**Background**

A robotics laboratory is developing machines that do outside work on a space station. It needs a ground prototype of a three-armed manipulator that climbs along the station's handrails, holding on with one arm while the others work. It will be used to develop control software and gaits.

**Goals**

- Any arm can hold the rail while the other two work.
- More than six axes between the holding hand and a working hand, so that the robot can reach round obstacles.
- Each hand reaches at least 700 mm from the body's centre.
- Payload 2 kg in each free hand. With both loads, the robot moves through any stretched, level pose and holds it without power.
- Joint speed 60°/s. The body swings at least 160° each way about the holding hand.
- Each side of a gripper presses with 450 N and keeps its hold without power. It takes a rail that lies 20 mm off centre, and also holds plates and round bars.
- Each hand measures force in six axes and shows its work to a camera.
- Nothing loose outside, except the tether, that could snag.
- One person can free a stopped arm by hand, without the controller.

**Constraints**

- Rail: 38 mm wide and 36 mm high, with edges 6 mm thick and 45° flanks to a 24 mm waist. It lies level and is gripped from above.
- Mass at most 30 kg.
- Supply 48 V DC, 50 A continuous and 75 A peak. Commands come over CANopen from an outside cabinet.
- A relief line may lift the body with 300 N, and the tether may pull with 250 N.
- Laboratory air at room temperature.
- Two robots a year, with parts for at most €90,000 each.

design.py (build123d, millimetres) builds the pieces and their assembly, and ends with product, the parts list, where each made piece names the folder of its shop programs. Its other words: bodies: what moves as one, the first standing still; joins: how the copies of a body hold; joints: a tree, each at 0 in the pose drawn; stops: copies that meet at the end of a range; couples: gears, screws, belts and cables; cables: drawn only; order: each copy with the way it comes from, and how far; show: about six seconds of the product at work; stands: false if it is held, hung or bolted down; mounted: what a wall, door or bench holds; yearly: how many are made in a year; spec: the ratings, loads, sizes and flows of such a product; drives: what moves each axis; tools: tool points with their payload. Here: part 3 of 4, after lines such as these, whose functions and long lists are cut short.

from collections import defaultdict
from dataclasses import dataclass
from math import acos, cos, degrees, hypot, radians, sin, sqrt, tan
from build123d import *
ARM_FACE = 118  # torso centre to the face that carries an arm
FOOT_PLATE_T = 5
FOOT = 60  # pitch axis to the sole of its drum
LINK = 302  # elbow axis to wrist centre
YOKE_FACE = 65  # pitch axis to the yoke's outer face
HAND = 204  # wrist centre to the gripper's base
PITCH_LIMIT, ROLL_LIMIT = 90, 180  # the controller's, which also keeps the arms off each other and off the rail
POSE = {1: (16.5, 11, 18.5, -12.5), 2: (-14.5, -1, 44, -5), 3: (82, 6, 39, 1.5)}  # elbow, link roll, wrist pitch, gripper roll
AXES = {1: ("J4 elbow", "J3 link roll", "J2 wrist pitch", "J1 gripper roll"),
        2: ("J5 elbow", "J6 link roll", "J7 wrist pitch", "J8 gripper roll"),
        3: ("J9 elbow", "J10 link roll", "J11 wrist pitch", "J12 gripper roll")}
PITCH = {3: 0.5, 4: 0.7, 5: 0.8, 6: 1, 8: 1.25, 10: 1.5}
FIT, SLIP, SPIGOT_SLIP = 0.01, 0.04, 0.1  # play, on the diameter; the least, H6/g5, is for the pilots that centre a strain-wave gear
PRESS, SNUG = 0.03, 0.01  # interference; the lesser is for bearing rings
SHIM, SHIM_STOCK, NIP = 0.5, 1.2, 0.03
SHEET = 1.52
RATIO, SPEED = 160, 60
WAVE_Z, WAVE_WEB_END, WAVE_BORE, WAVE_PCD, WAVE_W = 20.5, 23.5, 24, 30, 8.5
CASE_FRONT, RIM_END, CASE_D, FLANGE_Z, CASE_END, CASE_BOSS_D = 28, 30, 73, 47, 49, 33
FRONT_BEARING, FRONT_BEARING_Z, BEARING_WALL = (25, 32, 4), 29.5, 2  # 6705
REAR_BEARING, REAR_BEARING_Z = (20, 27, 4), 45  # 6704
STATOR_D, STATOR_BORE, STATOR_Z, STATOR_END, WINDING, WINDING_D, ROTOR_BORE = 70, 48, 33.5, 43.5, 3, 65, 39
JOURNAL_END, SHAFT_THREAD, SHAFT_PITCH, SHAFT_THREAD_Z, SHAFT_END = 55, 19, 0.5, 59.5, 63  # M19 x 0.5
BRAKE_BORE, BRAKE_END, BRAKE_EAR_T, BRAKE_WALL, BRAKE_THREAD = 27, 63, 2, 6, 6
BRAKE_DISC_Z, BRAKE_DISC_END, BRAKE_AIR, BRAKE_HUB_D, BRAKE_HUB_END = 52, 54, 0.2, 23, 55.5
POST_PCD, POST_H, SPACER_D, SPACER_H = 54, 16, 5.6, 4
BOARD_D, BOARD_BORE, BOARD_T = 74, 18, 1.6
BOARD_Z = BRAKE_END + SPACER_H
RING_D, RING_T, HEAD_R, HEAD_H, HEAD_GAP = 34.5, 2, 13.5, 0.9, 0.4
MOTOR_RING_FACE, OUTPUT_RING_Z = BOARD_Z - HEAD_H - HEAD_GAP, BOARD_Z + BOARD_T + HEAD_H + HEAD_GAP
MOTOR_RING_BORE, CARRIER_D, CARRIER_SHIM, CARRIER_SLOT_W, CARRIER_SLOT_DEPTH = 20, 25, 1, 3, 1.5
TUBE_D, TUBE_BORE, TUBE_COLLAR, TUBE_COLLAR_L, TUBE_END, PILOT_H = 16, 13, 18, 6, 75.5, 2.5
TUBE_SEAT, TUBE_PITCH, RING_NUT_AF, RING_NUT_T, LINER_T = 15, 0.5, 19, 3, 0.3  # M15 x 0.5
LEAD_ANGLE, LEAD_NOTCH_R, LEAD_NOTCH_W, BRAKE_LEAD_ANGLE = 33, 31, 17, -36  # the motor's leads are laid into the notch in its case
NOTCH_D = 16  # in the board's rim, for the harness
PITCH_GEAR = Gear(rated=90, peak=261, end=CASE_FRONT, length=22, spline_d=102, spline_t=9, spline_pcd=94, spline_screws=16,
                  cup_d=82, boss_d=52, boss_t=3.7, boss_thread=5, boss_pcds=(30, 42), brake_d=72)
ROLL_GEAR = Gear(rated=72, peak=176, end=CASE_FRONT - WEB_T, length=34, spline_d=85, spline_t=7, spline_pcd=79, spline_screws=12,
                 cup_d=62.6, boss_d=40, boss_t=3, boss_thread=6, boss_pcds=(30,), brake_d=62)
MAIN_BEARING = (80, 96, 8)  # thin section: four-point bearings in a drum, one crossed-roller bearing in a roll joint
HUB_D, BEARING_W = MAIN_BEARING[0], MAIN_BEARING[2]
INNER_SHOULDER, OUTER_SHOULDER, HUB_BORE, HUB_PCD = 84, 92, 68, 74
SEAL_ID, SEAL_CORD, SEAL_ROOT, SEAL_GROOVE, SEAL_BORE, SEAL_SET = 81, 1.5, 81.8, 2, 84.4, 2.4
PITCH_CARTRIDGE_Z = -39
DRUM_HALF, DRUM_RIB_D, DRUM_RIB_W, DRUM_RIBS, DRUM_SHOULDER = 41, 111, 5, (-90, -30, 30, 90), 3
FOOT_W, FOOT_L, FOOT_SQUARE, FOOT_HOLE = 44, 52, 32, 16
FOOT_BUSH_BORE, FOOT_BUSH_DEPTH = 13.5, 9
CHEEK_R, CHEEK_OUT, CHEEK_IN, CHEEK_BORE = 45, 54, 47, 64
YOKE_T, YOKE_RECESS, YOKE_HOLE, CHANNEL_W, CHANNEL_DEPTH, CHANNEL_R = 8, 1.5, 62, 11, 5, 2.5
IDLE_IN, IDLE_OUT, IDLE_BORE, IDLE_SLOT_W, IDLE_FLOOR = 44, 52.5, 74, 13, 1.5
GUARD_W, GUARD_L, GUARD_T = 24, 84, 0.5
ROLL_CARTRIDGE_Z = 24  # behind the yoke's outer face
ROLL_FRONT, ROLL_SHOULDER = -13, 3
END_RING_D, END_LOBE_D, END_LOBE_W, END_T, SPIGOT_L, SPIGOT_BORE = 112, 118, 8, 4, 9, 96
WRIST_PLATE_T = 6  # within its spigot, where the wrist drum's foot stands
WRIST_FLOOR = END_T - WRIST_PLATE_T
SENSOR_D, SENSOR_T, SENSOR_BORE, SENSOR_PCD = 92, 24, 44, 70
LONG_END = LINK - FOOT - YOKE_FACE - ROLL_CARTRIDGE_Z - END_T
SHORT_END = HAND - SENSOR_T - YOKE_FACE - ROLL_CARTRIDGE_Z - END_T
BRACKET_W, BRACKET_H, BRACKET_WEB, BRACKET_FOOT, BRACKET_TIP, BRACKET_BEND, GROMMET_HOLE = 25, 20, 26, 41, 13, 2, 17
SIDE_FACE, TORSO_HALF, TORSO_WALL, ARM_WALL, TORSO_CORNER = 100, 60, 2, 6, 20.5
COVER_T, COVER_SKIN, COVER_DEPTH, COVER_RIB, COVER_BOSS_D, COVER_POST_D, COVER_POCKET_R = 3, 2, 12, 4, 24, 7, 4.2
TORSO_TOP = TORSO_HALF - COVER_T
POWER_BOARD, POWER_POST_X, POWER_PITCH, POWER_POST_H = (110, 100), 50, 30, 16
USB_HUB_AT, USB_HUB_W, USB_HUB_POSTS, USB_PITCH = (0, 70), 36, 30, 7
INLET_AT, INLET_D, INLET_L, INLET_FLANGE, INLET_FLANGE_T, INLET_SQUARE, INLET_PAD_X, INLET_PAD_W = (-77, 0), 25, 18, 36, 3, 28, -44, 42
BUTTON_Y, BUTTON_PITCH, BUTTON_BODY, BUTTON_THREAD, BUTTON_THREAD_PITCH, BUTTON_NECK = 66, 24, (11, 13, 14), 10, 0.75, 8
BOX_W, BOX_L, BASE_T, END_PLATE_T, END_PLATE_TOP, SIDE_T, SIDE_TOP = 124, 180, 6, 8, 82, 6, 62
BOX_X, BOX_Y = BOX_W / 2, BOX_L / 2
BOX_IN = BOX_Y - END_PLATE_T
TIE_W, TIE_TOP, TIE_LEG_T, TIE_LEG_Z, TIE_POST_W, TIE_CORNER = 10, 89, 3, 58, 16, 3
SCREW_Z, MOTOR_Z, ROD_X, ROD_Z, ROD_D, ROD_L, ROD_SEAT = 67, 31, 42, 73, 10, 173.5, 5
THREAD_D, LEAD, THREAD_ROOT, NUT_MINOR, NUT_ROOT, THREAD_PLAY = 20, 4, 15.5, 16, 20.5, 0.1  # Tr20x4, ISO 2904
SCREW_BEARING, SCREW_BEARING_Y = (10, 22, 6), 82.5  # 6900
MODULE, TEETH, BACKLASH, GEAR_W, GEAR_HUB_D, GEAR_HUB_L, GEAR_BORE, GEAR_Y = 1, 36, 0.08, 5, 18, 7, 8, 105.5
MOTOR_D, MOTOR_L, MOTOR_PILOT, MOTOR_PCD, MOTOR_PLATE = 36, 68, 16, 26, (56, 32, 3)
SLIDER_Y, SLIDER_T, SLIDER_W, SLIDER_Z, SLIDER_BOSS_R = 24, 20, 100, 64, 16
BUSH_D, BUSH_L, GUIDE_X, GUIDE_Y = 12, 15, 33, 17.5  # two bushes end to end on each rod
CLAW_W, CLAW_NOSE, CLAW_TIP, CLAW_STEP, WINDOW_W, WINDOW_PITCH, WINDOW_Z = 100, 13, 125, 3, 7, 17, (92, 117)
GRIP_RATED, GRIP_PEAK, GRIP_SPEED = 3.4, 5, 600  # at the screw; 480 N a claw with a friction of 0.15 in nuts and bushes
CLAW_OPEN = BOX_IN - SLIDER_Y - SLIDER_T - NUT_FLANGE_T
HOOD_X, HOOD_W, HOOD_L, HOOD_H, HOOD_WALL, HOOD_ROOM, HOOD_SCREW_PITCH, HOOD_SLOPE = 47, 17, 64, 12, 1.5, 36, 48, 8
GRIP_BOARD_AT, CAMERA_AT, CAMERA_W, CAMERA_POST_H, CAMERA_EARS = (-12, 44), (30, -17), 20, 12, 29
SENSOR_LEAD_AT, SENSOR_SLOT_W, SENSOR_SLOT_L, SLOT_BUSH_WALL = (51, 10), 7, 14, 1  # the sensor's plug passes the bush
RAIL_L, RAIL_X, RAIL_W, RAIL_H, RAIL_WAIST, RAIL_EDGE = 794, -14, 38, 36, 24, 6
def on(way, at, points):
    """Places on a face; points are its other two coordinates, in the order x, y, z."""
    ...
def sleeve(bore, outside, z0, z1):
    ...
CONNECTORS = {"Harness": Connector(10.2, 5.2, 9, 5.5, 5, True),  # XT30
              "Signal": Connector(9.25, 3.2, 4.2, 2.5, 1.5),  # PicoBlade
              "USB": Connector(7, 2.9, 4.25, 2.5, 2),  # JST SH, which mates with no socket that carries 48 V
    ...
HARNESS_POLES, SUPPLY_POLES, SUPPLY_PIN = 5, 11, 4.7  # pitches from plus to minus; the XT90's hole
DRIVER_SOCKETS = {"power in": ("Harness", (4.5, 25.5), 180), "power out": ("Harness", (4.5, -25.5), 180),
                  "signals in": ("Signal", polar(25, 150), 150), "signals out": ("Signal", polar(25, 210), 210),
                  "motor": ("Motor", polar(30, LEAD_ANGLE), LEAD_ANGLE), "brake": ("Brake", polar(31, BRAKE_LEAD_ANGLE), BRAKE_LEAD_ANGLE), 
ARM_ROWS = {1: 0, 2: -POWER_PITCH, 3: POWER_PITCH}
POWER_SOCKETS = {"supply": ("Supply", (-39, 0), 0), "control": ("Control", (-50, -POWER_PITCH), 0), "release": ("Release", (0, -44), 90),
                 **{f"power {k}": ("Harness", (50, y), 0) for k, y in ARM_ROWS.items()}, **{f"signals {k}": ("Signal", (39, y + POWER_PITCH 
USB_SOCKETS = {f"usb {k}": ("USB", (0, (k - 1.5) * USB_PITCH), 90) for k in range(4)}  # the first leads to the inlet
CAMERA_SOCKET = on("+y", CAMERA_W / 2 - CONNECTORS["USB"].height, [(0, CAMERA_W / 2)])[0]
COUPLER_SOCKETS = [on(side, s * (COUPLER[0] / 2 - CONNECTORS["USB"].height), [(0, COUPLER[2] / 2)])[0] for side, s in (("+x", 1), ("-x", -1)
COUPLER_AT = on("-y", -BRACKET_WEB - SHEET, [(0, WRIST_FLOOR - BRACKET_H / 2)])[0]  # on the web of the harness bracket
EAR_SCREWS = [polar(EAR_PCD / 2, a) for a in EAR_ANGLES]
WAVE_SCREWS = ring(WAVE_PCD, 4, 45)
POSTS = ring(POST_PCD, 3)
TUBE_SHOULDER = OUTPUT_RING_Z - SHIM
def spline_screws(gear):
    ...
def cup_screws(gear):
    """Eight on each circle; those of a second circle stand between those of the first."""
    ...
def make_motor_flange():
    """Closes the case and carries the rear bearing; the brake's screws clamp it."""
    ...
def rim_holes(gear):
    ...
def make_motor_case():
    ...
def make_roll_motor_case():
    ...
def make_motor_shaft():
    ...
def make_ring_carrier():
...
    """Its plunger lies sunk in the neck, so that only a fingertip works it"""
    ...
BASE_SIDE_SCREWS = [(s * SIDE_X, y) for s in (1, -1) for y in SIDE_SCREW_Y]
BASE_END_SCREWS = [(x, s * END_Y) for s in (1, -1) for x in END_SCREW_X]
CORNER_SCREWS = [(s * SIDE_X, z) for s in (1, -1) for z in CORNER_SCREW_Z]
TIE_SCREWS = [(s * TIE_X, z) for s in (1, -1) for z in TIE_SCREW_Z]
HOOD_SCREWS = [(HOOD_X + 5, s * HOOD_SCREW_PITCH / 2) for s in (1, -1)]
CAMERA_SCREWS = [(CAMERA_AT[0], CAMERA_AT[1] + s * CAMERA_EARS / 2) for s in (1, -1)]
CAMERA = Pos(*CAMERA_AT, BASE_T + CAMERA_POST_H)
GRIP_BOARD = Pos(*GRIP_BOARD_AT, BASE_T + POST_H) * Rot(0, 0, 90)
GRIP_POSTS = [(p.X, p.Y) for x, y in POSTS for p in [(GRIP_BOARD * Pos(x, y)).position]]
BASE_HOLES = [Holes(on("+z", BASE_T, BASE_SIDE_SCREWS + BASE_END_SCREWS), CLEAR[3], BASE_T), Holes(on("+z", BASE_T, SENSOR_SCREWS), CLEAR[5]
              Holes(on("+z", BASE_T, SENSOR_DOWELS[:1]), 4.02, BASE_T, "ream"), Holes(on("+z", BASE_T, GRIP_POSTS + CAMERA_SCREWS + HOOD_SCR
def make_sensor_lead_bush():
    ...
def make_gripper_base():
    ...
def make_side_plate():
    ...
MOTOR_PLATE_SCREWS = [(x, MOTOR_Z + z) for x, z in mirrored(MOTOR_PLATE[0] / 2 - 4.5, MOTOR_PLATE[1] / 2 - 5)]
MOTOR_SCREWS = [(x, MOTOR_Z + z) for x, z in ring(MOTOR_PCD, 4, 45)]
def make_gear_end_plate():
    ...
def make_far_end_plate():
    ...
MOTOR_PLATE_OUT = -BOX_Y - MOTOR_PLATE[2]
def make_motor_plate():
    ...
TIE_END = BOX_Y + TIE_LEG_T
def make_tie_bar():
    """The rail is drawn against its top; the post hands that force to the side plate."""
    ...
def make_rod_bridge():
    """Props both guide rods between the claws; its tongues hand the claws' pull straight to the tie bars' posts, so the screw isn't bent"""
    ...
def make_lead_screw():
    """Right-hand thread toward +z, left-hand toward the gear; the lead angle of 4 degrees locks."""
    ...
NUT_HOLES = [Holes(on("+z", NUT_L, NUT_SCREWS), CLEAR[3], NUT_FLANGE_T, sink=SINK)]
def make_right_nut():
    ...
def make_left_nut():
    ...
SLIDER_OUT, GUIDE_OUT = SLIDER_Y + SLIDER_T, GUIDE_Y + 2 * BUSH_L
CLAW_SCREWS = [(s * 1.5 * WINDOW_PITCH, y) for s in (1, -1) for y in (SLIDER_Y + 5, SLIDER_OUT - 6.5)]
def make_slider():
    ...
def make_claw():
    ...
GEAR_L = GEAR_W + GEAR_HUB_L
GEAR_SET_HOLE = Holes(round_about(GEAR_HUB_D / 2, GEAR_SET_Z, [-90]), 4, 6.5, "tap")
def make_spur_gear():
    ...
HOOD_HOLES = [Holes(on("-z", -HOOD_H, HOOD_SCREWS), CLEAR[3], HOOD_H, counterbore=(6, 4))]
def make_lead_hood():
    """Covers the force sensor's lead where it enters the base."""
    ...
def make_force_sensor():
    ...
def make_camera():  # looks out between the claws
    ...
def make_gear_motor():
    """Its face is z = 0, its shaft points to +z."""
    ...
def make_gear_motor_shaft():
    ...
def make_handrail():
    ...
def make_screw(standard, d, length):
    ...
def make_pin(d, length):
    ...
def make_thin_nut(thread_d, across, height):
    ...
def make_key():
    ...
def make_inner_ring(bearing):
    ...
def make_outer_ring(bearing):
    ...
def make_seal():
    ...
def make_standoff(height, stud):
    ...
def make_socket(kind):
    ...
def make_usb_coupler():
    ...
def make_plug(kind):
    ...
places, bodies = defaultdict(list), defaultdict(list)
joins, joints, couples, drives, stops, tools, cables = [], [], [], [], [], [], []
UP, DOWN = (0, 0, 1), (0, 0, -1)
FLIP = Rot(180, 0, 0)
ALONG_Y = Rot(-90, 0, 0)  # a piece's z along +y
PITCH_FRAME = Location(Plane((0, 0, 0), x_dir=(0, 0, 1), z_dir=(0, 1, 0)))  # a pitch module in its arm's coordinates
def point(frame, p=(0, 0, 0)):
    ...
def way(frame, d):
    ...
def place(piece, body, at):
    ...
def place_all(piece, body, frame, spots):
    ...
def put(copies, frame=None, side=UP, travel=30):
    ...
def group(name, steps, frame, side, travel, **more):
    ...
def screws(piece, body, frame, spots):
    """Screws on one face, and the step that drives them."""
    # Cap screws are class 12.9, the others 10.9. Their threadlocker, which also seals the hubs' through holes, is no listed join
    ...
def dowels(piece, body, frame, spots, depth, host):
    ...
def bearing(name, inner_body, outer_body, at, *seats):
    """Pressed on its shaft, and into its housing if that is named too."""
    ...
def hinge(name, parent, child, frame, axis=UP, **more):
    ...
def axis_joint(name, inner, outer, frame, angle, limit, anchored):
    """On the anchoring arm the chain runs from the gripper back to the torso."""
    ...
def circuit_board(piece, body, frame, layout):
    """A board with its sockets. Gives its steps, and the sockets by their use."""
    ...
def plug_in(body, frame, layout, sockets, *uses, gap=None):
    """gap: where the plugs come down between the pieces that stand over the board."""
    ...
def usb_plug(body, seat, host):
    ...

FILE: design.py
def drive_unit(axis, fixed, output, frame, output_frame, hub, gear):
    """Motor, brake, encoders, board and gear of one axis. Gives the steps that fill the housing's front, complete the hub, and finish from the rear."""
    spin, board_frame, in_drum = f"{axis} rotor", frame * Pos(0, 0, BOARD_Z), gear is PITCH_GEAR
    sized = lambda piece: piece if in_drum else f"Roll {piece.lower()}"
    flange, case, stator, brake, spline = (place(p, fixed, frame) for p in ("Motor flange", sized("Motor case"), "Stator", sized("Brake"), sized("Circular spline")))
    shaft, rotor, disc, motor_ring, wave = (place(p, spin, frame) for p in ("Motor shaft", "Rotor", sized("Brake disc"), "Motor encoder ring", sized("Wave generator")))
    carrier, gap_shim = place("Ring carrier", spin, frame), place("Carrier shim", spin, frame * Pos(0, 0, BRAKE_HUB_END))
    cup, tube, output_ring = (place(p, output, output_frame) for p in (sized("Flexspline"), sized("Encoder tube"), "Output encoder ring"))
    shim, nut = (place(p, output, output_frame * Pos(0, 0, z)) for p, z in (("Encoder shim", TUBE_SHOULDER), ("Encoder nut", OUTPUT_RING_Z + RING_T)))
    front = bearing("Front bearing", spin, fixed, frame * Pos(0, 0, FRONT_BEARING_Z), shaft, case)
    rear = bearing("Rear bearing", spin, fixed, frame * Pos(0, 0, REAR_BEARING_Z), shaft, flange)
    joins.extend([[stator, case, "glue"], [rotor, shaft, "glue"], [motor_ring, carrier, "glue"], [tube, hub, "press"]])
    board, sockets = circuit_board("Driver board", fixed, board_frame, DRIVER_SOCKETS)
    spacers = place_all("Board spacer", fixed, frame, on("+z", BRAKE_END, POSTS))
    joins.extend([spacer, *board[0]["put"], "solder"] for spacer in spacers)
    cartridge = [put(case), put(front, frame), put(shaft, frame, DOWN, 60), put(stator, frame, UP, 50), put(rotor, frame, UP, 50), put(rear, frame), put(flange, frame),
                 put([brake, disc], frame), screws("Cap screw M3x10", fixed, frame, on("+z", CASE_END + BRAKE_EAR_T, EAR_SCREWS)),
                 put(gap_shim, frame), *group(f"{axis} motor ring", [put(carrier), put(motor_ring, frame)], frame, UP, 20),
                 *group(f"{axis} board", [*board, put(spacers, frame, DOWN)], frame, UP, 20), screws("Button screw M3x10", fixed, board_frame, on("+z", BOARD_T, POSTS)),
                 *plug_in(fixed, board_frame, DRIVER_SOCKETS, sockets, "motor", "brake", "hall"), put(wave, frame, DOWN), screws("Button screw M3x6", spin, frame, on("-z", WAVE_Z, WAVE_SCREWS))]
    hinge(spin, fixed, spin, frame)
    couples.append({"follows": spin, "drive": axis, "ratio": -RATIO if in_drum else RATIO, "between": [wave, cup], "unit": True})
    drives.append({"joint": axis, "by": [stator, rotor], "rated": gear.rated, "peak": gear.peak, "speed": SPEED, "brake": True})
    motor_leads(fixed, frame, gear)
    # A drum takes its circular spline from the rear, and the cartridge's screws clamp it.
    fill = [put(spline, frame, UP, 90)] if in_drum else [put(spline, frame, DOWN, 40), screws("Cap screw M3x12", fixed, frame, on("-z", gear.end - gear.spline_t, spline_screws(gear)))]
    # All pressing is done before the gear meshes. The flexspline is set in by hand; the wave generator enters last, by turning the cartridge as it goes in.
    finish = [put(cup, frame, UP, 180), screws(f"Cap screw M{gear.boss_thread}x12", output, output_frame, on("+z", gear.face + gear.boss_t, cup_screws(gear))),
              *group(f"{axis} cartridge", cartridge, frame, UP, 160), screws("Cap screw M3x16" if in_drum else "Cap screw M3x8", fixed, frame, rim_holes(gear).places),
              *[put(copy, frame) for copy in (shim, output_ring, nut)], *plug_in(fixed, board_frame, DRIVER_SOCKETS, sockets, "power in", "power out", "signals in", "signals out")]
    return fill, put(tube, frame, UP, 15), finish


def pitch_drum(axis, fixed, output, frame, angle, dowel):
    """A drum with all that is in it."""
    inside, turned_frame = frame * Pos(0, 0, PITCH_CARTRIDGE_Z), frame * Rot(0, 0, angle)
    out = turned_frame * Pos(0, 0, PITCH_CARTRIDGE_Z)
    drum, hub = place("Pitch drum", fixed, frame), place("Pitch hub", output, out)
    fill, tube_step, finish = drive_unit(axis, fixed, output, inside, out, hub, PITCH_GEAR)
    face = frame * Pos(0, 0, -DRUM_HALF)
    # The bearing is pressed on the hub by its inner ring, then into the drum by its outer ring, with a sleeve that passes over the hub.
    hub_steps = [put(hub), tube_step, put(place("Seal", output, out * Pos(0, 0, HUB_BEARING - SEAL_SET)), frame, UP, 90),
                 put(bearing("Main bearing", output, fixed, face, hub, drum), frame, UP, 90), dowels("Dowel 3x10", output, out, PITCH_HUB_HOLES[1].places, 6, hub)]
    return [put(drum), dowels(dowel, fixed, frame, DRUM_FOOT_HOLES[1].places, 6, drum), *group(f"{axis} hub", hub_steps, frame, DOWN, 90),
            put(place("Pitch retainer", fixed, face), frame, DOWN), screws("Countersunk screw M3x10", fixed, face, PITCH_RETAINER_HOLES[0].places), *fill, *finish]


def roll_module(axis, kind, fixed, output, yoke_frame, angle):
    """A housing with its drive, and the yoke on its hub. Gives its steps and its frame."""
    out = yoke_frame * Pos(0, 0, YOKE_FACE + ROLL_CARTRIDGE_Z)
    frame, pitch = out * Rot(0, 0, angle), yoke_frame * PITCH_FRAME
    housing, hub, yoke = place(kind, fixed, frame), place("Roll hub", output, out), place("Yoke", output, pitch)
    fill, tube_step, finish = drive_unit(axis, fixed, output, frame, out, hub, ROLL_GEAR)
    face = frame * Pos(0, 0, ROLL_FRONT)
    rollers = put(bearing("Roll bearing", output, fixed, face, hub, housing), frame, DOWN, 40)
    liner, guard = place("Harness liner", output, out), place("Harness guard", output, pitch * on("-x", YOKE_IN, [(0, IDLE_IN - GUARD_L / 2)])[0])
    joins.extend([[liner, *tube_step["put"], "glue"], [guard, yoke, "glue"]])
    hub_steps = [put(hub), tube_step, put(liner, frame, DOWN, 100), rollers, dowels("Dowel 3x10", output, out, ROLL_HUB_HOLES[1].places, 5, hub)]
    ring_steps = [put(place("Preload ring", output, out)), put(place("Seal", output, out * Pos(0, 0, ROLL_FRONT - SEAL_SET)), frame, UP, 10)]
    # All four cores, the camera's length too, are laid in tube and channel before the guard goes on; their tails then pass the idle cheek.
    return [put(housing), *fill, *group(f"{axis} hub", hub_steps, frame, DOWN, 100), put(place("Roll retainer", fixed, face), frame, DOWN),
            screws("Countersunk screw M3x10", fixed, face, ROLL_RETAINER_SINKS[0].places), *group(f"{axis} ring", ring_steps, frame, DOWN, 25),
            put(place("Preload shim", output, out), frame, DOWN), put(yoke, frame, DOWN, 20), screws("Countersunk screw M3x12", output, pitch, YOKE_BASE_HOLES.places),
            dowels("Dowel 3x10", output, pitch, YOKE_EDGE_HOLES[1].places, 5, yoke), *finish, put(guard, frame, DOWN, 10)], frame


def close_yoke(axis, fixed, output, frame):
    """Screws the yoke to the pitch hub, and adds the idle side: its outer ring slides in by hand, on to a shim that takes the play out of both bearings."""
    cheek = place("Idle cheek", output, frame)
    idle = [put(cheek), put(bearing("Main bearing", output, fixed, frame * Pos(0, 0, DRUM_SEAT), cheek), frame, DOWN)]
    return [screws("Cap screw M3x10", output, frame, on("-z", CHEEK_COUNTERBORE[1] - CHEEK_OUT, HUB_SCREWS)), *[put(place(p, fixed, frame), frame) for p in ("Idle ring", "Idle shim")],
            *group(f"{axis} idle cheek", idle, frame, UP, 30), screws("Button screw M4x16", output, frame, IDLE_CHEEK_HOLES[0].places),
            put(place("Cheek cover", output, frame * Pos(0, 0, IDLE_OUT)), frame), screws("Button screw M3x6", output, frame, on("+z", IDLE_OUT + SHEET, COVER_SCREWS))]


def cable_bush(piece, body, frame, wall, *way_on):
    bush = place(piece, body, frame)
    joins.append([bush, wall, "glue"])
    return {**put(bush), "path": [way(frame, move) for move in ((0, 0, -30), *way_on)]}


def radial_screws(body, frame, end):
    return [screws("Countersunk screw M3x10", body, frame, [spot]) for spot in housing_side_holes(end)[0].places]


def jaw(name, body, frame, nut_piece):
    slider, claw = place("Slider", body, frame), place("Claw", body, frame)
    nut_frame = frame * Pos(0, SLIDER_Y, SCREW_Z) * ALONG_Y * Rot(0, 0, 180 * (nut_piece == "Left nut"))
    nut = place(nut_piece, body, nut_frame)
    bushes = [place("Guide bush", body, frame * Pos(x, y, ROD_Z) * ALONG_Y) for x in (ROD_X, -ROD_X) for y in (GUIDE_Y, GUIDE_Y + BUSH_L)]
    joins.extend([bush, slider, "press"] for bush in bushes)
    steps = [put(slider), put(bushes[::2], nut_frame, DOWN), put(bushes[1::2], nut_frame), put(nut, nut_frame), screws("Countersunk screw M3x10", body, nut_frame, NUT_HOLES[0].places),
             put(claw, frame), screws("Cap screw M4x25", body, frame, on("-z", SLIDER_Z, CLAW_SCREWS))]
    lead = LEAD if nut_piece == "Right nut" else -LEAD
    return group(name, steps, nut_frame, UP, 84, lead=lead, at=point(nut_frame)), nut, claw


def gripper(k, body, frame):
    back = frame * Rot(0, 0, 180)
    screw_axis, pinion = f"gripper {k} screw", f"gripper {k} motor"
    screw_frame = frame * Pos(0, 0, SCREW_Z) * ALONG_Y
    motor_frame = frame * Pos(0, -BOX_Y, MOTOR_Z) * Rot(90, 0, 0)
    shaft_frame = motor_frame * Rot(0, 0, 180 + 180 / TEETH)
    base, sensor, screw = place("Gripper base", body, frame), place("Force sensor", body, frame), place("Lead screw", screw_axis, screw_frame)
    far, near = place("Far end plate", body, frame), place("Gear end plate", body, back)
    motor, shaft = place("Gear motor", body, motor_frame), place("Gear motor shaft", pinion, shaft_frame)
    plate_frame = frame * Pos(0, 0, -SENSOR_T - END_T)
    camera = place("Camera", body, frame * CAMERA)
    board, sockets = circuit_board("Driver board", body, frame * GRIP_BOARD, DRIVER_SOCKETS)
    steps = [put(base), put([place("Side plate", body, f) for f in (frame, back)], frame), screws("Cap screw M3x12", body, frame, on("-z", 0, BASE_SIDE_SCREWS)),
             *group(f"sensor {k}", [put(sensor), *[dowels("Dowel 4x10", body, frame, on(*face, SENSOR_DOWELS), 6, sensor) for face in (("+z", 0), ("-z", -SENSOR_T))]], frame, DOWN, 20),
             screws("Cap screw M5x14", body, frame, BASE_HOLES[1].places),
             cable_bush("Sensor lead bush", body, frame * Pos(*SENSOR_LEAD_AT, BASE_T) * FLIP, base), put(place("Lead hood", body, frame), frame, DOWN), screws("Cap screw M3x12", body, frame, on("-z", HOOD_HOLES[0].counterbore[1] - HOOD_H, HOOD_SCREWS)),
             put(place("Sensor plate", body, plate_frame), frame, DOWN), screws("Cap screw M5x12", body, plate_frame, on("-z", 0, SENSOR_SCREWS)),
             screws("Standoff M3x16", body, frame, on("+z", BASE_T, GRIP_POSTS)), *group(f"gripper {k} board", board, frame, UP, 60),
             screws("Button screw M3x6", body, frame * GRIP_BOARD, on("+z", BOARD_T, POSTS)), *plug_in(body, frame * GRIP_BOARD, DRIVER_SOCKETS, sockets, "signals out", "signals in", "power in"),
             screws("Standoff M3x12", body, frame, on("+z", BASE_T, CAMERA_SCREWS)),
             put(camera, frame, UP, 70), screws("Button screw M3x6", body, frame, on("+z", BASE_T + CAMERA_POST_H + 2, CAMERA_SCREWS)),
             usb_plug(body, frame * CAMERA * CAMERA_SOCKET, camera)]

    # Gripper 1's range starts on the rail's flanks; empty, it shuts as far as the others
    hinge(screw_axis, body, screw_axis, screw_frame, DOWN, range=[0 if k == 1 else -CLAW_NOSE * 360 / LEAD, CLAW_OPEN * 360 / LEAD])
    hinge(pinion, body, pinion, motor_frame)
    works, claws = [put(screw)], []
    for side, side_frame, nut_piece, plate in (("far", frame, "Right nut", far), ("near", back, "Left nut", near)):
        name = f"gripper {k} {side} claw"
        jaw_steps, nut, claw = jaw(name, name, side_frame, nut_piece)
        works += jaw_steps + ([put(place("Rod bridge", body, frame), screw_frame, DOWN, 120)] if side == "far" else [])
        claws.append(claw)
        joints.append({"name": name, "type": "slide", "on": body, "moves": name, "at": point(side_frame, (0, SLIDER_Y, SCREW_Z)), "axis": way(side_frame, (0, 1, 0)),
                       "range": [0 if k == 1 else -CLAW_NOSE, CLAW_OPEN]})
        couples.append({"follows": name, "drive": screw_axis, "ratio": LEAD / 360, "between": [nut, screw], "left": nut_piece == "Left nut"})
        stops.append({"joint": name, "at": CLAW_OPEN, "between": [nut, plate]})
    stops.extend({"joint": f"gripper {k} {side} claw", "at": 0 if k == 1 else -CLAW_NOSE, "between": [claw, "Handrail-1"] if k == 1 else claws} for side, claw in zip(("far", "near"), claws))
    works.append(put([place("Guide rod", body, frame * Pos(x, -BOX_IN - ROD_SEAT, ROD_Z) * ALONG_Y) for x in (ROD_X, -ROD_X)], screw_frame, UP, 140))
    for side_frame, plate in ((frame, far), (back, near)):
        seat = side_frame * Pos(0, SCREW_BEARING_Y, SCREW_Z) * ALONG_Y
        works += [put(bearing("Screw bearing", screw_axis, body, seat, screw, plate), seat), put(plate, seat)]
    steps += [*group(f"gripper {k} works", works, frame, UP, 70), screws("Cap screw M3x12", body, frame, on("-z", 0, BASE_END_SCREWS)),
              *[screws("Cap screw M3x16", body, f, on("+y", BOX_Y, CORNER_SCREWS)) for f in (frame, back)],
              put([place("Tie bar", body, f) for f in (frame, back)], frame, UP, 45),
              *[screws("Countersunk screw M3x10", body, f, on("+y", TIE_END, TIE_SCREWS)) for f in (frame, back)],
              *group(f"gripper {k} drive", [put([motor, shaft]), put(place("Motor plate", body, frame), motor_frame),
                                            screws("Countersunk screw M3x8", body, frame, on("-y", MOTOR_PLATE_OUT, MOTOR_SCREWS))], motor_frame, UP, 80),
              screws("Countersunk screw M3x8", body, frame, on("-y", MOTOR_PLATE_OUT, MOTOR_PLATE_SCREWS))]
    gears = []
    for gear_body, at in ((screw_axis, screw_frame * Pos(0, 0, -GEAR_Y)), (pinion, shaft_frame * Pos(0, 0, GEAR_Y - BOX_Y) * FLIP)):
        gears.append(place("Spur gear", gear_body, at))
        steps += [put(place("Key", gear_body, at * Pos(0, 0, GEAR_L / 2)), at, (1, 0, 0), 5), put(gears[-1], motor_frame, UP, 20),
                  screws("Set screw M4x5", gear_body, at, GEAR_SET_HOLE.places)]
    steps += plug_in(body, frame * GRIP_BOARD, DRIVER_SOCKETS, sockets, "motor", "hall", gap=point(GRIP_BOARD.inverse(), (-ROD_X / 2, (GUIDE_OUT + BOX_IN) / 2, 0)))
    couples.append({"follows": pinion, "drive": screw_axis, "ratio": -1, "between": gears[::-1]})
    drives.append({"joint": screw_axis, "by": [motor, shaft], "rated": GRIP_RATED, "peak": GRIP_PEAK, "speed": GRIP_SPEED})  # behind the spur gears, at 97%
    if k != 1:
        tools.append({"on": base, "at": point(frame, (0, 0, TIE_TOP + RAIL_H / 2)), "payload_kg": 2})
    gripper_leads(body, frame)
    return steps


def chain(pose):
    """Frames of an arm from the torso's centre: elbow drum, elbow yoke, wrist drum, wrist yoke, gripper."""
    elbow = Pos(0, 0, ARM_FACE + FOOT_PLATE_T + FOOT)
    upper = elbow * Rot(0, pose[0], 0)
    wrist = upper * Rot(0, 0, pose[1]) * Pos(0, 0, LINK)
    lower = wrist * Rot(0, pose[2], 0)
    return elbow, upper, wrist, lower, lower * Rot(0, 0, pose[3]) * Pos(0, 0, HAND)


CENTRE = Pos(0, 0, CLAW_TIP) * Rot(0, 180, 0) * chain(POSE[1])[4].inverse()
FRAMES = {k: [CENTRE * Rot(0, 120 * (k - 1), 0) * f for f in chain(POSE[k])] for k in POSE}
TORSO = CENTRE * PITCH_FRAME
COVER = TORSO * Pos(0, 0, TORSO_TOP)
POWER = COVER * Pos(0, 0, COVER_POSTS_Z) * FLIP
USB_HUB = POWER * Pos(*USB_HUB_AT)


def arm(k):
    elbow, upper, wrist, lower, hand = FRAMES[k]
    names, pose = AXES[k], POSE[k]
    links = ["torso", f"elbow yoke {k}", f"long link {k}", f"wrist yoke {k}", f"hand {k}"]
    for i in (3, 2, 1, 0) if k == 1 else (0, 1, 2, 3):
        frame = (elbow * PITCH_FRAME, upper * Pos(0, 0, YOKE_FACE), wrist * PITCH_FRAME, lower * Pos(0, 0, YOKE_FACE))[i]
        axis_joint(names[i], links[i], links[i + 1], frame, pose[i], ROLL_LIMIT if i % 2 else PITCH_LIMIT, k == 1)

    elbow_steps = pitch_drum(names[0], links[0], links[1], elbow * PITCH_FRAME, pose[0], "Dowel 4x16")
    elbow_steps.append(put(place("Foot plate", links[0], elbow * Pos(0, 0, -FOOT - FOOT_PLATE_T)), elbow, DOWN))
    long_steps, long_frame = roll_module(names[1], "Long housing", links[2], links[1], upper, pose[1])
    wrist_steps = pitch_drum(names[2], links[2], links[3], wrist * PITCH_FRAME, pose[2], "Dowel 4x10")
    plate, floor = long_frame * Pos(0, 0, LONG_END), long_frame * Pos(0, 0, LONG_END + WRIST_FLOOR)
    wrist_plate, bracket, coupler = place("Wrist plate", links[2], plate), place("Harness bracket", links[2], floor), place("USB coupler", links[2], plate * COUPLER_AT)
    joins.append([coupler, bracket, "glue"])
    bracket_steps = [put(bracket), put(place("Grommet", links[2], floor * Pos(0, 0, -BRACKET_H)), plate, DOWN, 10)]
    wrist_steps += [put(wrist_plate, plate, DOWN), screws("Cap screw M5x14", links[2], floor, on("-z", 0, FOOT_SCREWS)), cable_bush("Wrist bush", links[2], floor, wrist_plate),
                    *group(f"bracket {k}", bracket_steps, plate, DOWN, 20), screws("Button screw M3x6", links[2], floor, on("-z", -SHEET, BRACKET_SCREWS)),
                    put(coupler, plate * COUPLER_AT, UP, 10)]
    short_steps, short_frame = roll_module(names[3], "Short housing", links[4], links[3], lower, pose[3])
    # The wrist is finished and its leads drawn through before it goes into the long link, where they are plugged.
    wrist_steps += [*group(names[3], short_steps, lower, (0, -1, 0), 130), *close_yoke(names[2], links[2], links[3], lower * PITCH_FRAME),
                    *[usb_plug(links[2], plate * COUPLER_AT * seat, coupler) for seat in COUPLER_SOCKETS]]
    harness(links, FRAMES[k], long_frame, short_frame, k)
    wall = elbow * Pos(0, 0, -FOOT - FOOT_PLATE_T - ARM_WALL)
    mount = [*group(names[0], elbow_steps, elbow, UP, 20), screws("Cap screw M5x20", links[0], wall, on("-z", 0, FOOT_SCREWS)),
             cable_bush("Elbow bush", links[0], wall, torso, (0, 2 * TORSO_HALF, 0))]
    return mount, [*group(names[1], long_steps, upper, (0, -1, 0), 130), *close_yoke(names[0], links[0], links[1], upper * PITCH_FRAME),
                   *group(names[2], wrist_steps, wrist, UP, 60), *radial_screws(links[2], long_frame, LONG_END),
                   *group(f"gripper {k}", gripper(k, links[4], hand), hand, UP, 25), *radial_screws(links[4], short_frame, SHORT_END)]


def rear_cover():
    cover, hub = place("Torso cover", "torso", COVER), place("USB hub", "torso", USB_HUB)
    board, sockets = circuit_board("Power board", "torso", POWER, POWER_SOCKETS)
    inlet_leads()
    release_leads()
    steps = [put(cover), put(place("Inlet", "torso", COVER * Pos(*INLET_AT, COVER_T)), COVER), screws("Cap screw M3x10", "torso", COVER, on("+z", COVER_T + INLET_FLANGE_T, INLET_SCREWS)),
             put(place_all("Release button", "torso", COVER, on("+z", COVER_T - COVER_SKIN, [*BUTTONS, CONSENT_AT])), COVER, DOWN),
             screws("Button nut", "torso", COVER, COVER_HOLES[3].places), screws("Tether eye", "torso", COVER, COVER_HOLES[2].places),
             *group("power board", board, POWER, UP, 20), screws("Button screw M3x6", "torso", POWER, on("+z", BOARD_T, POWER_SCREWS)),
             put(hub, POWER), screws("Button screw M3x6", "torso", USB_HUB, on("+z", BOARD_T, USB_HUB_SCREWS)),
             *plug_in("torso", POWER, POWER_SOCKETS, sockets, *POWER_SOCKETS), *plug_in("torso", USB_HUB, USB_SOCKETS, dict.fromkeys(USB_SOCKETS, hub), *USB_SOCKETS)]
    return [*group("rear cover", steps, COVER, UP, 50), screws("Cap screw M3x10", "torso", COVER, COVER_HOLES[0].places)]


# ================================================================ cables
# A harness has no jacket: its fine-stranded cores lie loose, each free to wind round the others. It is made and tested with its plugs on, which pass every bore.
# It is laced to a post of each board beside its plugs, and has a braided sleeve in the channels of cheek and yoke; neither is drawn
CORES = {"plus": (2.2, "red rubber", 3.65), "minus": (2.2, "black rubber", 1.45), "signals": (2.6, "grey rubber", -0.95), "camera": (2.5, "blue rubber", -3.5)}  # diameter, finish, lane
BEND, HAIRPIN_Z = 8.5, 100
EAST, NORTH, WEST, SOUTH = (1, 0, 0), (0, 1, 0), (-1, 0, 0), (0, -1, 0)
NOTCH_X = NOTCH_D / 4 - BOARD_D / 2
DRUM_BOARD, ROLL_BOARD = PITCH_FRAME * Pos(0, 0, PITCH_CARTRIDGE_Z + BOARD_Z), Pos(0, 0, BOARD_Z)


def via(body, frame, *stations):
    return [[body, point(frame, p), way(frame, Vector(d).normalized())] for p, d in stations]


def cable(d, finish, *runs):
    cables.append({"d": d, "finish": finish, "through": [station for run in runs for station in run]})


def plug_back(body, seat, kind, heading, pole=0.0):
    """A cable's end on the back of a plug: heading UP it leaves, DOWN it arrives."""
    return via(body, seat, ((pole, 0, CONNECTORS[kind].height + CONNECTORS[kind].grip), heading))


def at_plug(body, board, socket, heading, pole=0.0):
    kind, at, angle = socket
    return plug_back(body, board * CONNECTORS[kind].on_board(at, angle), kind, heading, pole)


def core_end(core, body, board, use, heading, layout=DRIVER_SOCKETS):
    if core == "signals":
        return at_plug(body, board, layout[f"signals {use}"], heading)
    return at_plug(body, board, layout[f"power {use}"], heading, HARNESS_POLES / 2 * (1 if core == "plus" else -1))


def round_the_rim(body, board, use):
    """From under a driver board to a plug that lies at its edge."""
    socket = DRIVER_SOCKETS[use]
    return via(body, board * Rot(0, 0, socket[2]), ((43, 0, -4), UP)) + at_plug(body, board, socket, DOWN)


def motor_leads(body, frame, gear):
    """The phases, the winding's thermistor and the brake."""
    board, notch, z = frame * ROLL_BOARD, frame * Rot(0, 0, LEAD_ANGLE), STATOR_END + WINDING / 2
    cable(1.5, "red rubber", via(body, notch, ((WINDING_D / 2, 0, z), EAST)), round_the_rim(body, board, "motor"))  # flat
    cable(1, "grey rubber", via(body, notch, ((WINDING_D / 2 - 0.7, -6.5, z), EAST), ((40, -8, z + 9), (0, -0.3, 1))),
          via(body, board, ((39, 9, -2), (0, -0.3, 1)), ((33, 5, 5.5), (-1, -0.6, 0.8)), ((24, -5, 15), (-0.65, -0.75, 0))), at_plug(body, board, DRIVER_SOCKETS["hall"], DOWN))
    cable(1.4, "blue rubber", via(body, frame * Rot(0, 0, BRAKE_LEAD_ANGLE), ((gear.brake_d / 2, 0, CASE_END + 4), EAST)), round_the_rim(body, board, "brake"))  # flat


def gripper_leads(body, frame):
    board, rear = frame * GRIP_BOARD, MOTOR_L - BOX_Y
    x, y = SENSOR_LEAD_AT
    cable(2, "grey rubber", via(body, frame, ((SENSOR_D / 2, -7, -6.5), (1, 2, 0)), ((x - 2, y - 9, -6.5), (0.3, 1, 0)), ((x, y, 1), UP), ((x, y, 26), UP), ((26, 17, 44), (-1, 0.2, 0))),
          at_plug(body, board, DRIVER_SOCKETS["signals out"], DOWN))
    cable(1.5, "red rubber", via(body, frame, ((-10, rear, MOTOR_Z - 9), NORTH), ((-22, 14, 15), NORTH), ((-26, 66, 10), (-0.5, 0.85, 0))), round_the_rim(body, board, "motor"))  # flat
    cable(2, "blue rubber", via(body, frame, ((8, rear, MOTOR_Z + 6), NORTH), ((10, 20, 37), NORTH), ((3, 56, 41), (-0.35, 1, 0))), at_plug(body, board, DRIVER_SOCKETS["hall"], DOWN))


def up_the_notch(core, body, board):
    return via(body, board, ((NOTCH_X, CORES[core][2], 7 if core == "signals" else BOARD_T), UP))


def to_socket(core, body, board):
    """The last turn of a core that arrives at a driver board."""
    s = CORES[core][2]
    turn = [] if core == "signals" else [((s - 28, 18 - s, 11), (0.35, 1, -0.2)), ((-13, 30.5 - 2 * s, 5), (1, 0.15, -0.25))]
    return via(body, board, *turn) + core_end(core, body, board, "in", DOWN)

def through_pitch(core, links, drum_frame, yoke_frame):
    """In by the foot, past the brake and through the board's notch; out by a slack loop under the cheek cover and the channels of cheek and yoke."""
    s, board = CORES[core][2], drum_frame * DRUM_BOARD
    x, z = YOKE_IN + CHANNEL_DEPTH - 2, IDLE_OUT - 2.5
    inward = via(links[0], drum_frame * PITCH_FRAME, ((FOOT_BUSH_DEPTH - FOOT, s, 0), EAST), ((FOOT_BUSH_DEPTH - FOOT + BEND, s, BEND), (0.2, 0, 1)))
    inward += via(links[0], board, ((-PITCH_GEAR.brake_d / 2 - 2, s, -SPACER_H), (0.4, 0, 1)), ((NOTCH_X - 0.5, s, 7) if core == "signals" else (NOTCH_X - 2.5, s, BOARD_T), (0.45, 0, 1)))
    loop = {"signals": [((-15, -6.5, 18), (0.75, 0.65, 0.15))], "camera": [((-22, s, 12), EAST)]}.get(core, [((-14, -19 - 2 * s, 5), (-1, 0.2, 0.25)), ((-27 - s, -11, 14), (0, 1, 0.5)), ((-17, s, 21), EAST)])
    outward = via(links[0], board, *loop) + via(links[1], yoke_frame * PITCH_FRAME, ((IDLE_BORE / 2 - 3, s, z), EAST), ((x - BEND, s, z), EAST), ((x, s, z - BEND), DOWN),
                                                ((x, s, BEND), DOWN), ((x + BEND, s, 0), EAST))
    return inward, (links[0], board), outward


def into_roll(core, links, yoke_frame, roll_frame):
    """Through the encoder tube and on over a free hairpin, so that half a turn is spread over 200 mm of loose core."""
    s = CORES[core][2]
    tube = via(links[0], yoke_frame * Pos(0, 0, YOKE_FACE + ROLL_CARTRIDGE_Z), ((s, 0, TUBE_END + 2), UP))
    hairpin = via(links[1], roll_frame, ((s, 0, HAIRPIN_Z), UP), ((s, BEND, HAIRPIN_Z + BEND), NORTH), ((s, 2 * BEND, HAIRPIN_Z), DOWN))
    down = via(links[1], roll_frame, ((-10, 14, 88), (-1, -0.25, -0.55)) if core == "signals" else ((s - 16, 8 - s, 84), (-1, -0.5, -0.2)))
    return tube if core == "camera" else tube + hairpin + down


def along_link(core, body, frame):
    """A coil that lets the wrist be drawn out and unplugged."""
    s, shelf = CORES[core][2], LONG_END + WRIST_FLOOR - BRACKET_H
    r, top = 38 + s, shelf - 3 - BEND
    start = {"signals": [((-25, 0, 88), (0, 1, 0.1))], "camera": [((-14, 0, 92), WEST), ((-25, 16, 92), NORTH)]}.get(core, [((-15, -20 - 2 * s, 72), (-1, 0.1, 0.2)), ((-r, 0, 80), (0, 1, 0.2))])
    coil = via(body, frame, *start, ((0, r, 92), EAST), ((r, 0, 98), SOUTH), ((0, -r, 104), WEST), ((-r, 0, 110), NORTH))
    if core == "camera":
        return coil + via(body, frame, ((0, r + 2, 111), EAST), ((r, 0, 126), (0, -1, 0.4))) + at_coupler(body, frame, 0, DOWN)
    return coil + via(body, frame, ((-19, r - 10, top), EAST), ((s, BEND, top), SOUTH), ((s, 0, top + BEND), UP))


def at_coupler(body, frame, end, heading):
    return plug_back(body, frame * Pos(0, 0, LONG_END) * COUPLER_AT * COUPLER_SOCKETS[end], "USB", heading)


def from_coupler(body, frame):
    """The camera's outer length joins the other cores in the bracket's grommet."""
    s, top = CORES["camera"][2], LONG_END + WRIST_FLOOR - BRACKET_H - 3 - BEND
    return at_coupler(body, frame, 1, UP) + via(body, frame, ((-26, -15, top + 11), (0, 1, -0.7)), ((s - BEND, 0, top), EAST), ((s, 0, top + BEND), UP))


def into_gripper(core, body, roll_frame, hand):
    """Through the force sensor's bore to the notch of the gripper's board."""
    s = CORES[core][2]
    start = [] if core in ("signals", "camera") else [((-14, -19 - 2 * s, 72), (-1, 0.35, 0.25)), ((-24 - s, -12, 79), (0, 1, 0.3)), ((-15 - s, -3, 83), (1, 0.3, 0.35)), ((-8 - s, -3, 95), UP)]
    rise = via(body, roll_frame, *start, ((-8 - s, -3, HAIRPIN_Z), UP)) + via(body, hand, ((-8 - s, -3, 0), UP))
    if core == "camera":
        return rise + via(body, hand, ((8, 5, 15), (1, 0.4, 0.2)), ((21, 8, 20), (1, -0.2, 0.6))) + plug_back(body, hand * CAMERA * CAMERA_SOCKET, "USB", DOWN)
    return rise + up_the_notch(core, body, hand * GRIP_BOARD)


def across_torso(core, k, elbow):
    """With slack to lift the cover off and unplug it."""
    s, row = CORES[core][2], ARM_ROWS[k]
    if core == "camera":
        start = at_plug("torso", USB_HUB, USB_SOCKETS[f"usb {k}"], UP)
    elif core == "signals":
        start = core_end(core, "torso", POWER, k, UP, POWER_SOCKETS)
    else:
        start = core_end(core, "torso", POWER, k, UP, POWER_SOCKETS) + via("torso", POWER, ((73, row + 2 * s - 5, 17), UP), ((58, row + 2 * s - 5, 30), WEST))
    loop = [((s, 0, 16), SOUTH), ((s, -22, 16), SOUTH), ((s, -46, 40), UP), ((s, -23, 64), NORTH), ((s, 0, 88), UP), ((s, 0, ARM_FACE - ARM_WALL - 3), UP)]
    return start + via("torso", elbow * Pos(0, 0, -ARM_FACE - FOOT_PLATE_T - FOOT), *loop)


def harness(links, frames, long_frame, short_frame, k):
    """Supply and signals run from board to board. The camera's screened lead is two lengths with a plug at each end: hub to long link, and long link to camera."""
    elbow, upper, wrist, lower, hand = frames
    for core, (d, finish, _) in CORES.items():
        run = across_torso(core, k, elbow)
        modules = [through_pitch(core, links[:2], elbow, upper),
                   (into_roll(core, links[1:3], upper, long_frame), (links[2], long_frame * ROLL_BOARD), along_link(core, links[2], long_frame)),
                   through_pitch(core, links[2:4], wrist, lower),
                   (into_roll(core, links[3:], lower, short_frame), (links[4], short_frame * ROLL_BOARD), into_gripper(core, links[4], short_frame, hand))]
        if core == "camera":
            passes = [inward + outward for inward, _, outward in modules]
            cable(d, finish, run, *passes[:2])
            cable(d, finish, from_coupler(links[2], long_frame), *passes[2:])
        else:
            for inward, board, outward in modules:
                cable(d, finish, run, inward, to_socket(core, *board))
                run = core_end(core, *board, "out", UP) + outward
            cable(d, finish, run, to_socket(core, links[4], hand * GRIP_BOARD))


def release_leads():
    """Each button has a lead to the plug, and the consent button's contact is looped on to the other three."""
    back, backs = COVER_T - COVER_SKIN - BUTTON_BODY[2], [CONSENT_AT, *BUTTONS]
    for (x, y), pole in zip(backs, (-1.5, -4.5, 1.5, 4.5)):
        cable(2, "grey rubber", via("torso", COVER, ((x, y - 4, back), DOWN), ((x, y - 4, back - 12), DOWN)), at_plug("torso", POWER, POWER_SOCKETS["release"], DOWN, -pole))
    for (x0, y0), (x1, y1) in zip(backs, backs[1:]):
        cable(1.2, "red rubber", via("torso", COVER, ((x0 + 1, y0 + 4, back), DOWN), (((x0 + x1) / 2, (y0 + y1) / 2 + 4, back - 12), (x1 - x0, y1 - y0, 0)), ((x1 - 1, y1 + 4, back), UP)))


def inlet_leads():
    x, z, supply = INLET_AT[0], INLET_L - POWER_POST_H, POWER_SOCKETS["supply"]
    for finish, side in (("red rubber", 1), ("black rubber", -1)):
        cable(6, finish, via("torso", POWER, ((x - 2, 4 * side, z), UP), ((x - 2, 4 * side, 30), UP), ((x + 18, 5 * side, 50), EAST)), at_plug("torso", POWER, supply, DOWN, side * SUPPLY_POLES / 2))
    cable(4, "grey rubber", via("torso", POWER, ((x + 5, -5, z), UP), ((x + 5, -5, 10), UP), ((x + 16, -17.5, 26), (0.66, -0.75, 0))), at_plug("torso", POWER, POWER_SOCKETS["control"], DOWN))
    cable(*CORES["camera"][:2], via("torso", POWER, ((x + 5, 5, z), UP), ((x + 10, 35, 30), (0.4, 1, 0))), at_plug("torso", USB_HUB, USB_SOCKETS["usb 0"], DOWN))


RAIL = Pos(RAIL_X, 0, RAIL_H / 2)
rail, torso = place("Handrail", "hand 1", RAIL), place("Torso", "torso", TORSO)
arms = [arm(k) for k in POSE]
# The rail is slid in last; in use gripper 1 opens and then closes on it
order = [put(torso), *[step for mount, _ in arms for step in mount], *[step for _, limb in arms for step in limb], *rear_cover(), put(rail, RAIL, (1, 0, 0), 500)]


def copies(piece, shape):
    return [at * shape for at in places[piece]]


if __name__ == "__main__":
    assembly = Compound(children=[
        *copies("Torso", make_torso()),  # Torso
        *copies("Torso cover", make_torso_cover()),  # Torso cover
        *copies("Foot plate", make_foot_plate()),  # Foot plate
        *copies("Pitch drum", make_pitch_drum()),  # Pitch drum
        *copies("Pitch hub", make_pitch_hub()),  # Pitch hub
        *copies("Pitch retainer", make_pitch_retainer()),  # Pitch retainer
        *copies("Yoke", make_yoke()),  # Yoke
        *copies("Harness guard", make_harness_guard()),  # Harness guard
        *copies("Idle cheek", make_idle_cheek()),  # Idle cheek
        *copies("Idle ring", make_idle_ring()),  # Idle ring
        *copies("Cheek cover", make_cheek_cover()),  # Cheek cover
        *copies("Long housing", make_long_housing()),  # Long housing
        *copies("Short housing", make_short_housing()),  # Short housing
        *copies("Roll hub", make_roll_hub()),  # Roll hub
        *copies("Preload ring", make_preload_ring()),  # Preload ring
        *copies("Roll retainer", make_roll_retainer()),  # Roll retainer
        *copies("Wrist plate", make_wrist_plate()),  # Wrist plate
        *copies("Sensor plate", make_sensor_plate()),  # Sensor plate
        *copies("Harness bracket", make_harness_bracket()),  # Harness bracket
        *copies("Motor flange", make_motor_flange()),  # Motor flange
        *copies("Motor case", make_motor_case()),  # Motor case
        *copies("Roll motor case", make_roll_motor_case()),  # Roll motor case
        *copies("Motor shaft", make_motor_shaft()),  # Motor shaft
        *copies("Ring carrier", make_ring_carrier()),  # Ring carrier
        *copies("Encoder tube", make_encoder_tube()),  # Encoder tube
        *copies("Roll encoder tube", make_roll_encoder_tube()),  # Roll encoder tube
        *copies("Driver board", make_driver_board()),  # Driver board
        *copies("Power board", make_power_board()),  # Power board
        *copies("Gripper base", make_gripper_base()),  # Gripper base
        *copies("Side plate", make_side_plate()),  # Side plate
        *copies("Gear end plate", make_gear_end_plate()),  # Gear end plate
        *copies("Far end plate", make_far_end_plate()),  # Far end plate
        *copies("Motor plate", make_motor_plate()),  # Motor plate
        *copies("Tie bar", make_tie_bar()),  # Tie bar
        *copies("Rod bridge", make_rod_bridge()),  # Rod bridge
        *copies("Lead hood", make_lead_hood()),  # Lead hood
        *copies("Lead screw", make_lead_screw()),  # Lead screw
        *copies("Right nut", make_right_nut()),  # Right nut
        *copies("Left nut", make_left_nut()),  # Left nut
        *copies("Slider", make_slider()),  # Slider
        *copies("Claw", make_claw()),  # Claw
        *copies("Spur gear", make_spur_gear()),  # Spur gear
        *copies("Handrail", make_handrail()),  # Handrail
        *copies("Circular spline", make_circular_spline(PITCH_GEAR)),  # Circular spline
        *copies("Roll circular spline", make_circular_spline(ROLL_GEAR)),  # Roll circular spline
        *copies("Flexspline", make_flexspline(PITCH_GEAR)),  # Flexspline
        *copies("Roll flexspline", make_flexspline(ROLL_GEAR)),  # Roll flexspline
        *copies("Wave generator", make_wave_generator(PITCH_GEAR)),  # Wave generator
        *copies("Roll wave generator", make_wave_generator(ROLL_GEAR)),  # Roll wave generator
        *copies("Stator", make_stator()),  # Stator
        *copies("Rotor", make_rotor()),  # Rotor
        *copies("Brake", make_brake(PITCH_GEAR)),  # Brake
        *copies("Roll brake", make_brake(ROLL_GEAR)),  # Roll brake
        *copies("Brake disc", make_brake_disc(PITCH_GEAR)),  # Brake disc
        *copies("Roll brake disc", make_brake_disc(ROLL_GEAR)),  # Roll brake disc
        *copies("Motor encoder ring", make_motor_encoder_ring()),  # Motor encoder ring
        *copies("Output encoder ring", make_output_encoder_ring()),  # Output encoder ring
        *copies("Force sensor", make_force_sensor()),  # Force sensor
        *copies("Camera", make_camera()),  # Camera
        *copies("Gear motor", make_gear_motor()),  # Gear motor
        *copies("Gear motor shaft", make_gear_motor_shaft()),  # Gear motor shaft
        *copies("Inlet", make_inlet()),  # Inlet
        *copies("Tether eye", make_tether_eye()),  # Tether eye
        *copies("Release button", make_release_button()),  # Release button
        *copies("Button nut", make_thin_nut(BUTTON_THREAD, 16, 5)),  # Button nut
        *copies("USB coupler", make_usb_coupler()),  # USB coupler
        *copies("USB hub", make_usb_hub()),  # USB hub
        *copies("Encoder nut", make_thin_nut(TUBE_SEAT, RING_NUT_AF, RING_NUT_T)),  # Encoder nut
        *copies("Encoder shim", sleeve(TUBE_SEAT + SPIGOT_SLIP, 21, 0, SHIM)),  # Encoder shim
        *copies("Carrier shim", sleeve(SHAFT_THREAD + SPIGOT_SLIP, 26, 0, CARRIER_SHIM)),  # Carrier shim
        *copies("Preload shim", sleeve(HUB_D + SPIGOT_SLIP, INNER_SHOULDER, -ROLL_CARTRIDGE_Z - NIP, PRELOAD_FACE)),  # Preload shim
        *copies("Idle shim", sleeve(OUTER_SHOULDER, MAIN_BEARING[1] - SPIGOT_SLIP, IDLE_SEAT, DRUM_SEAT + NIP)),  # Idle shim
        *copies("Grommet", make_grommet()),  # Grommet
        *copies("Elbow bush", make_cable_bush(FOOT_HOLE, FOOT_BUSH_BORE, ARM_WALL + FOOT_PLATE_T + FOOT_BUSH_DEPTH)),  # Elbow bush
        *copies("Wrist bush", make_cable_bush(FOOT_HOLE, FOOT_BUSH_BORE, WRIST_PLATE_T + FOOT_BUSH_DEPTH)),  # Wrist bush
        *copies("Sensor lead bush", make_sensor_lead_bush()),  # Sensor lead bush
        *copies("Harness liner", make_harness_liner()),  # Harness liner
        *copies("Seal", make_seal()),  # Seal
        *copies("Main bearing inner ring", make_inner_ring(MAIN_BEARING)),  # Main bearing inner ring
        *copies("Main bearing outer ring", make_outer_ring(MAIN_BEARING)),  # Main bearing outer ring
        *copies("Roll bearing inner ring", make_inner_ring(MAIN_BEARING)),  # Roll bearing inner ring
        *copies("Roll bearing outer ring", make_outer_ring(MAIN_BEARING)),  # Roll bearing outer ring
        *copies("Front bearing inner ring", make_inner_ring(FRONT_BEARING)),  # Front bearing inner ring
        *copies("Front bearing outer ring", make_outer_ring(FRONT_BEARING)),  # Front bearing outer ring
        *copies("Rear bearing inner ring", make_inner_ring(REAR_BEARING)),  # Rear bearing inner ring
        *copies("Rear bearing outer ring", make_outer_ring(REAR_BEARING)),  # Rear bearing outer ring
        *copies("Screw bearing inner ring", make_inner_ring(SCREW_BEARING)),  # Screw bearing inner ring
        *copies("Screw bearing outer ring", make_outer_ring(SCREW_BEARING)),  # Screw bearing outer ring
        *copies("Harness socket", make_socket("Harness")),  # Harness socket
        *copies("Harness plug", make_plug("Harness")),  # Harness plug
        *copies("Signal socket", make_socket("Signal")),  # Signal socket
        *copies("Signal plug", make_plug("Signal")),  # Signal plug
        *copies("Motor socket", make_socket("Motor")),  # Motor socket
        *copies("Motor plug", make_plug("Motor")),  # Motor plug
        *copies("Brake socket", make_socket("Brake")),  # Brake socket
        *copies("Brake plug", make_plug("Brake")),  # Brake plug
        *copies("Hall socket", make_socket("Hall")),  # Hall socket
        *copies("Hall plug", make_plug("Hall")),  # Hall plug
        *copies("Supply socket", make_socket("Supply")),  # Supply socket
        *copies("Supply plug", make_plug("Supply")),  # Supply plug
        *copies("Control socket", make_socket("Control")),  # Control socket
        *copies("Control plug", make_plug("Control")),  # Control plug
        *copies("Release socket", make_socket("Release")),  # Release socket
        *copies("Release plug", make_plug("Release")),  # Release plug
        *copies("USB plug", make_plug("USB")),  # USB plug
        *copies("Guide rod", make_pin(ROD_D, ROD_L)),  # Guide rod
        *copies("Guide bush", sleeve(ROD_D + SLIP, BUSH_D + PRESS, 0, BUSH_L)),  # Guide bush
        *copies("Key", make_key()),  # Key
        *copies("Board spacer", sleeve(3.2, SPACER_D, 0, SPACER_H)),  # Board spacer
        *copies("Standoff M3x16", make_standoff(POST_H, 6)),  # Standoff M3x16
        *copies("Standoff M3x12", make_standoff(CAMERA_POST_H, 5)),  # Standoff M3x12
        *copies("Dowel 3x10", make_pin(3, 10)),  # Dowel 3x10
        *copies("Dowel 4x10", make_pin(4, 10)),  # Dowel 4x10
        *copies("Dowel 4x16", make_pin(4, 16)),  # Dowel 4x16
        *copies("Cap screw M3x8", make_screw("ISO4762", 3, 8)),  # Cap screw M3x8
        *copies("Cap screw M3x10", make_screw("ISO4762", 3, 10)),  # Cap screw M3x10
        *copies("Cap screw M3x12", make_screw("ISO4762", 3, 12)),  # Cap screw M3x12
        *copies("Cap screw M3x16", make_screw("ISO4762", 3, 16)),  # Cap screw M3x16
        *copies("Cap screw M4x25", make_screw("ISO4762", 4, 25)),  # Cap screw M4x25
        *copies("Cap screw M5x12", make_screw("ISO4762", 5, 12)),  # Cap screw M5x12
        *copies("Cap screw M5x14", make_screw("ISO4762", 5, 14)),  # Cap screw M5x14
        *copies("Cap screw M5x20", make_screw("ISO4762", 5, 20)),  # Cap screw M5x20
        *copies("Cap screw M6x12", make_screw("ISO4762", 6, 12)),  # Cap screw M6x12
        *copies("Countersunk screw M3x8", make_screw("ISO10642", 3, 8)),  # Countersunk screw M3x8
        *copies("Countersunk screw M3x10", make_screw("ISO10642", 3, 10)),  # Countersunk screw M3x10
        *copies("Countersunk screw M3x12", make_screw("ISO10642", 3, 12)),  # Countersunk screw M3x12
        *copies("Button screw M3x6", make_screw("ISO7380", 3, 6)),  # Button screw M3x6
        *copies("Button screw M3x10", make_screw("ISO7380", 3, 10)),  # Button screw M3x10
        *copies("Button screw M4x16", make_screw("ISO7380", 4, 16)),  # Button screw M4x16
        *copies("Set screw M4x5", make_screw("ISO4026", 4, 5)),  # Set screw M4x5
    ])

DARK, GREY, YELLOW, TEAL, BRIGHT = "#303032 anodised", "#48484a anodised", "#d4b830 anodised", "#1a7880 anodised", "aluminium"
AL_6061, AL_7075, AL_5052 = "aluminium 6061-T6", "aluminium 7075-T6", "aluminium 5052-H32"
GEAR_SET = "strain wave reducer CSD-32-160 component set, with circular spline 102 across and bolt circles to order"
ROLL_GEAR_SET = "strain wave reducer CPL-25-160 lightweight component set"
MOTOR = "frameless brushless motor 70 x 10 with thermistor, 48 V, 0.75 N m at 3 A rms and 1600 rpm, 2.2 N m peak at 8.8 A rms"
BRAKE = "spring-applied brake 72 x 14 with splined hub, 1.7 N m, 48 V, 10 W to lift and 2.5 W to hold"  # 272 N m at the joint
ROLL_BRAKE = "spring-applied brake 62 x 14 with splined hub, 1.1 N m, 48 V, 8 W to lift and 2 W to hold"  # 176 N m at the joint
BRAKE_THREADS = [(x, y, BRAKE_END, BRAKE_END - BRAKE_THREAD) for x, y in POSTS]
GEAR_MOTOR = "brushless planetary gear motor 36 x 68 with Hall sensors and thermistor, 48 V 55 W, 100 rpm, 3.5 N m"


def made(name, material, finish, **more):
    return {name: {"folder": name.lower().replace(" ", "_"), "material": material, "finish": finish, **more}}


def bought(name, what, finish=None, grams=None, **more):
    return {name: {"bought": what, **({"finish": finish, "grams": grams} if finish else {}), **more}}


def rings(name, what, grams=None):
    return bought(f"{name} inner ring", what, grams and "steel", grams and 0.4 * grams) | bought(f"{name} outer ring", what, grams and "steel", grams and 0.6 * grams)


def show(poses, openings, seconds):
    """Angles from the straight arm, and how far each claw is drawn back."""
    move = {name: angle - drawn for k in poses for name, angle, drawn in zip(AXES[k], poses[k], POSE[k])}
    return {"move": move | {f"gripper {k} screw": mm * 360 / LEAD for k, mm in openings.items()}, "seconds": seconds}


def thread(male, d, x, y, z0, z1, pitch=None):
    return {"male": male, "d": d, "pitch": pitch or PITCH[d], "from": [x, y, z0], "to": [x, y, z1]}


product = {
    "name": "Three-armed climbing space manipulator",
    "yearly": 2,
    "pieces": {
        **made("Torso", AL_6061, TEAL),
        **made("Torso cover", AL_6061, TEAL),
        **made("Foot plate", AL_6061, GREY),
        **made("Pitch drum", AL_6061, DARK),
        **made("Pitch hub", AL_7075, GREY),
        **made("Pitch retainer", AL_6061, GREY),
        **made("Yoke", AL_6061, GREY),
        **made("Harness guard", "PET", "black plastic"),
        **made("Idle cheek", AL_6061, GREY),
        **made("Idle ring", AL_6061, DARK),
        **made("Cheek cover", AL_5052, GREY),
        **made("Long housing", AL_6061, DARK),
        **made("Short housing", AL_6061, DARK),
        **made("Roll hub", AL_7075, GREY),
        **made("Preload ring", AL_7075, GREY),
        **made("Roll retainer", AL_6061, DARK),
        **made("Wrist plate", AL_7075, DARK),
        **made("Sensor plate", AL_7075, DARK),
        **made("Harness bracket", AL_5052, BRIGHT),
        **made("Motor flange", AL_6061, BRIGHT),
        **made("Motor case", AL_6061, BRIGHT),
        **made("Roll motor case", AL_6061, BRIGHT),
        **made("Motor shaft", "titanium grade 2", "steel", threads=[thread(True, SHAFT_THREAD, 0, 0, SHAFT_END, SHAFT_THREAD_Z, SHAFT_PITCH)]),
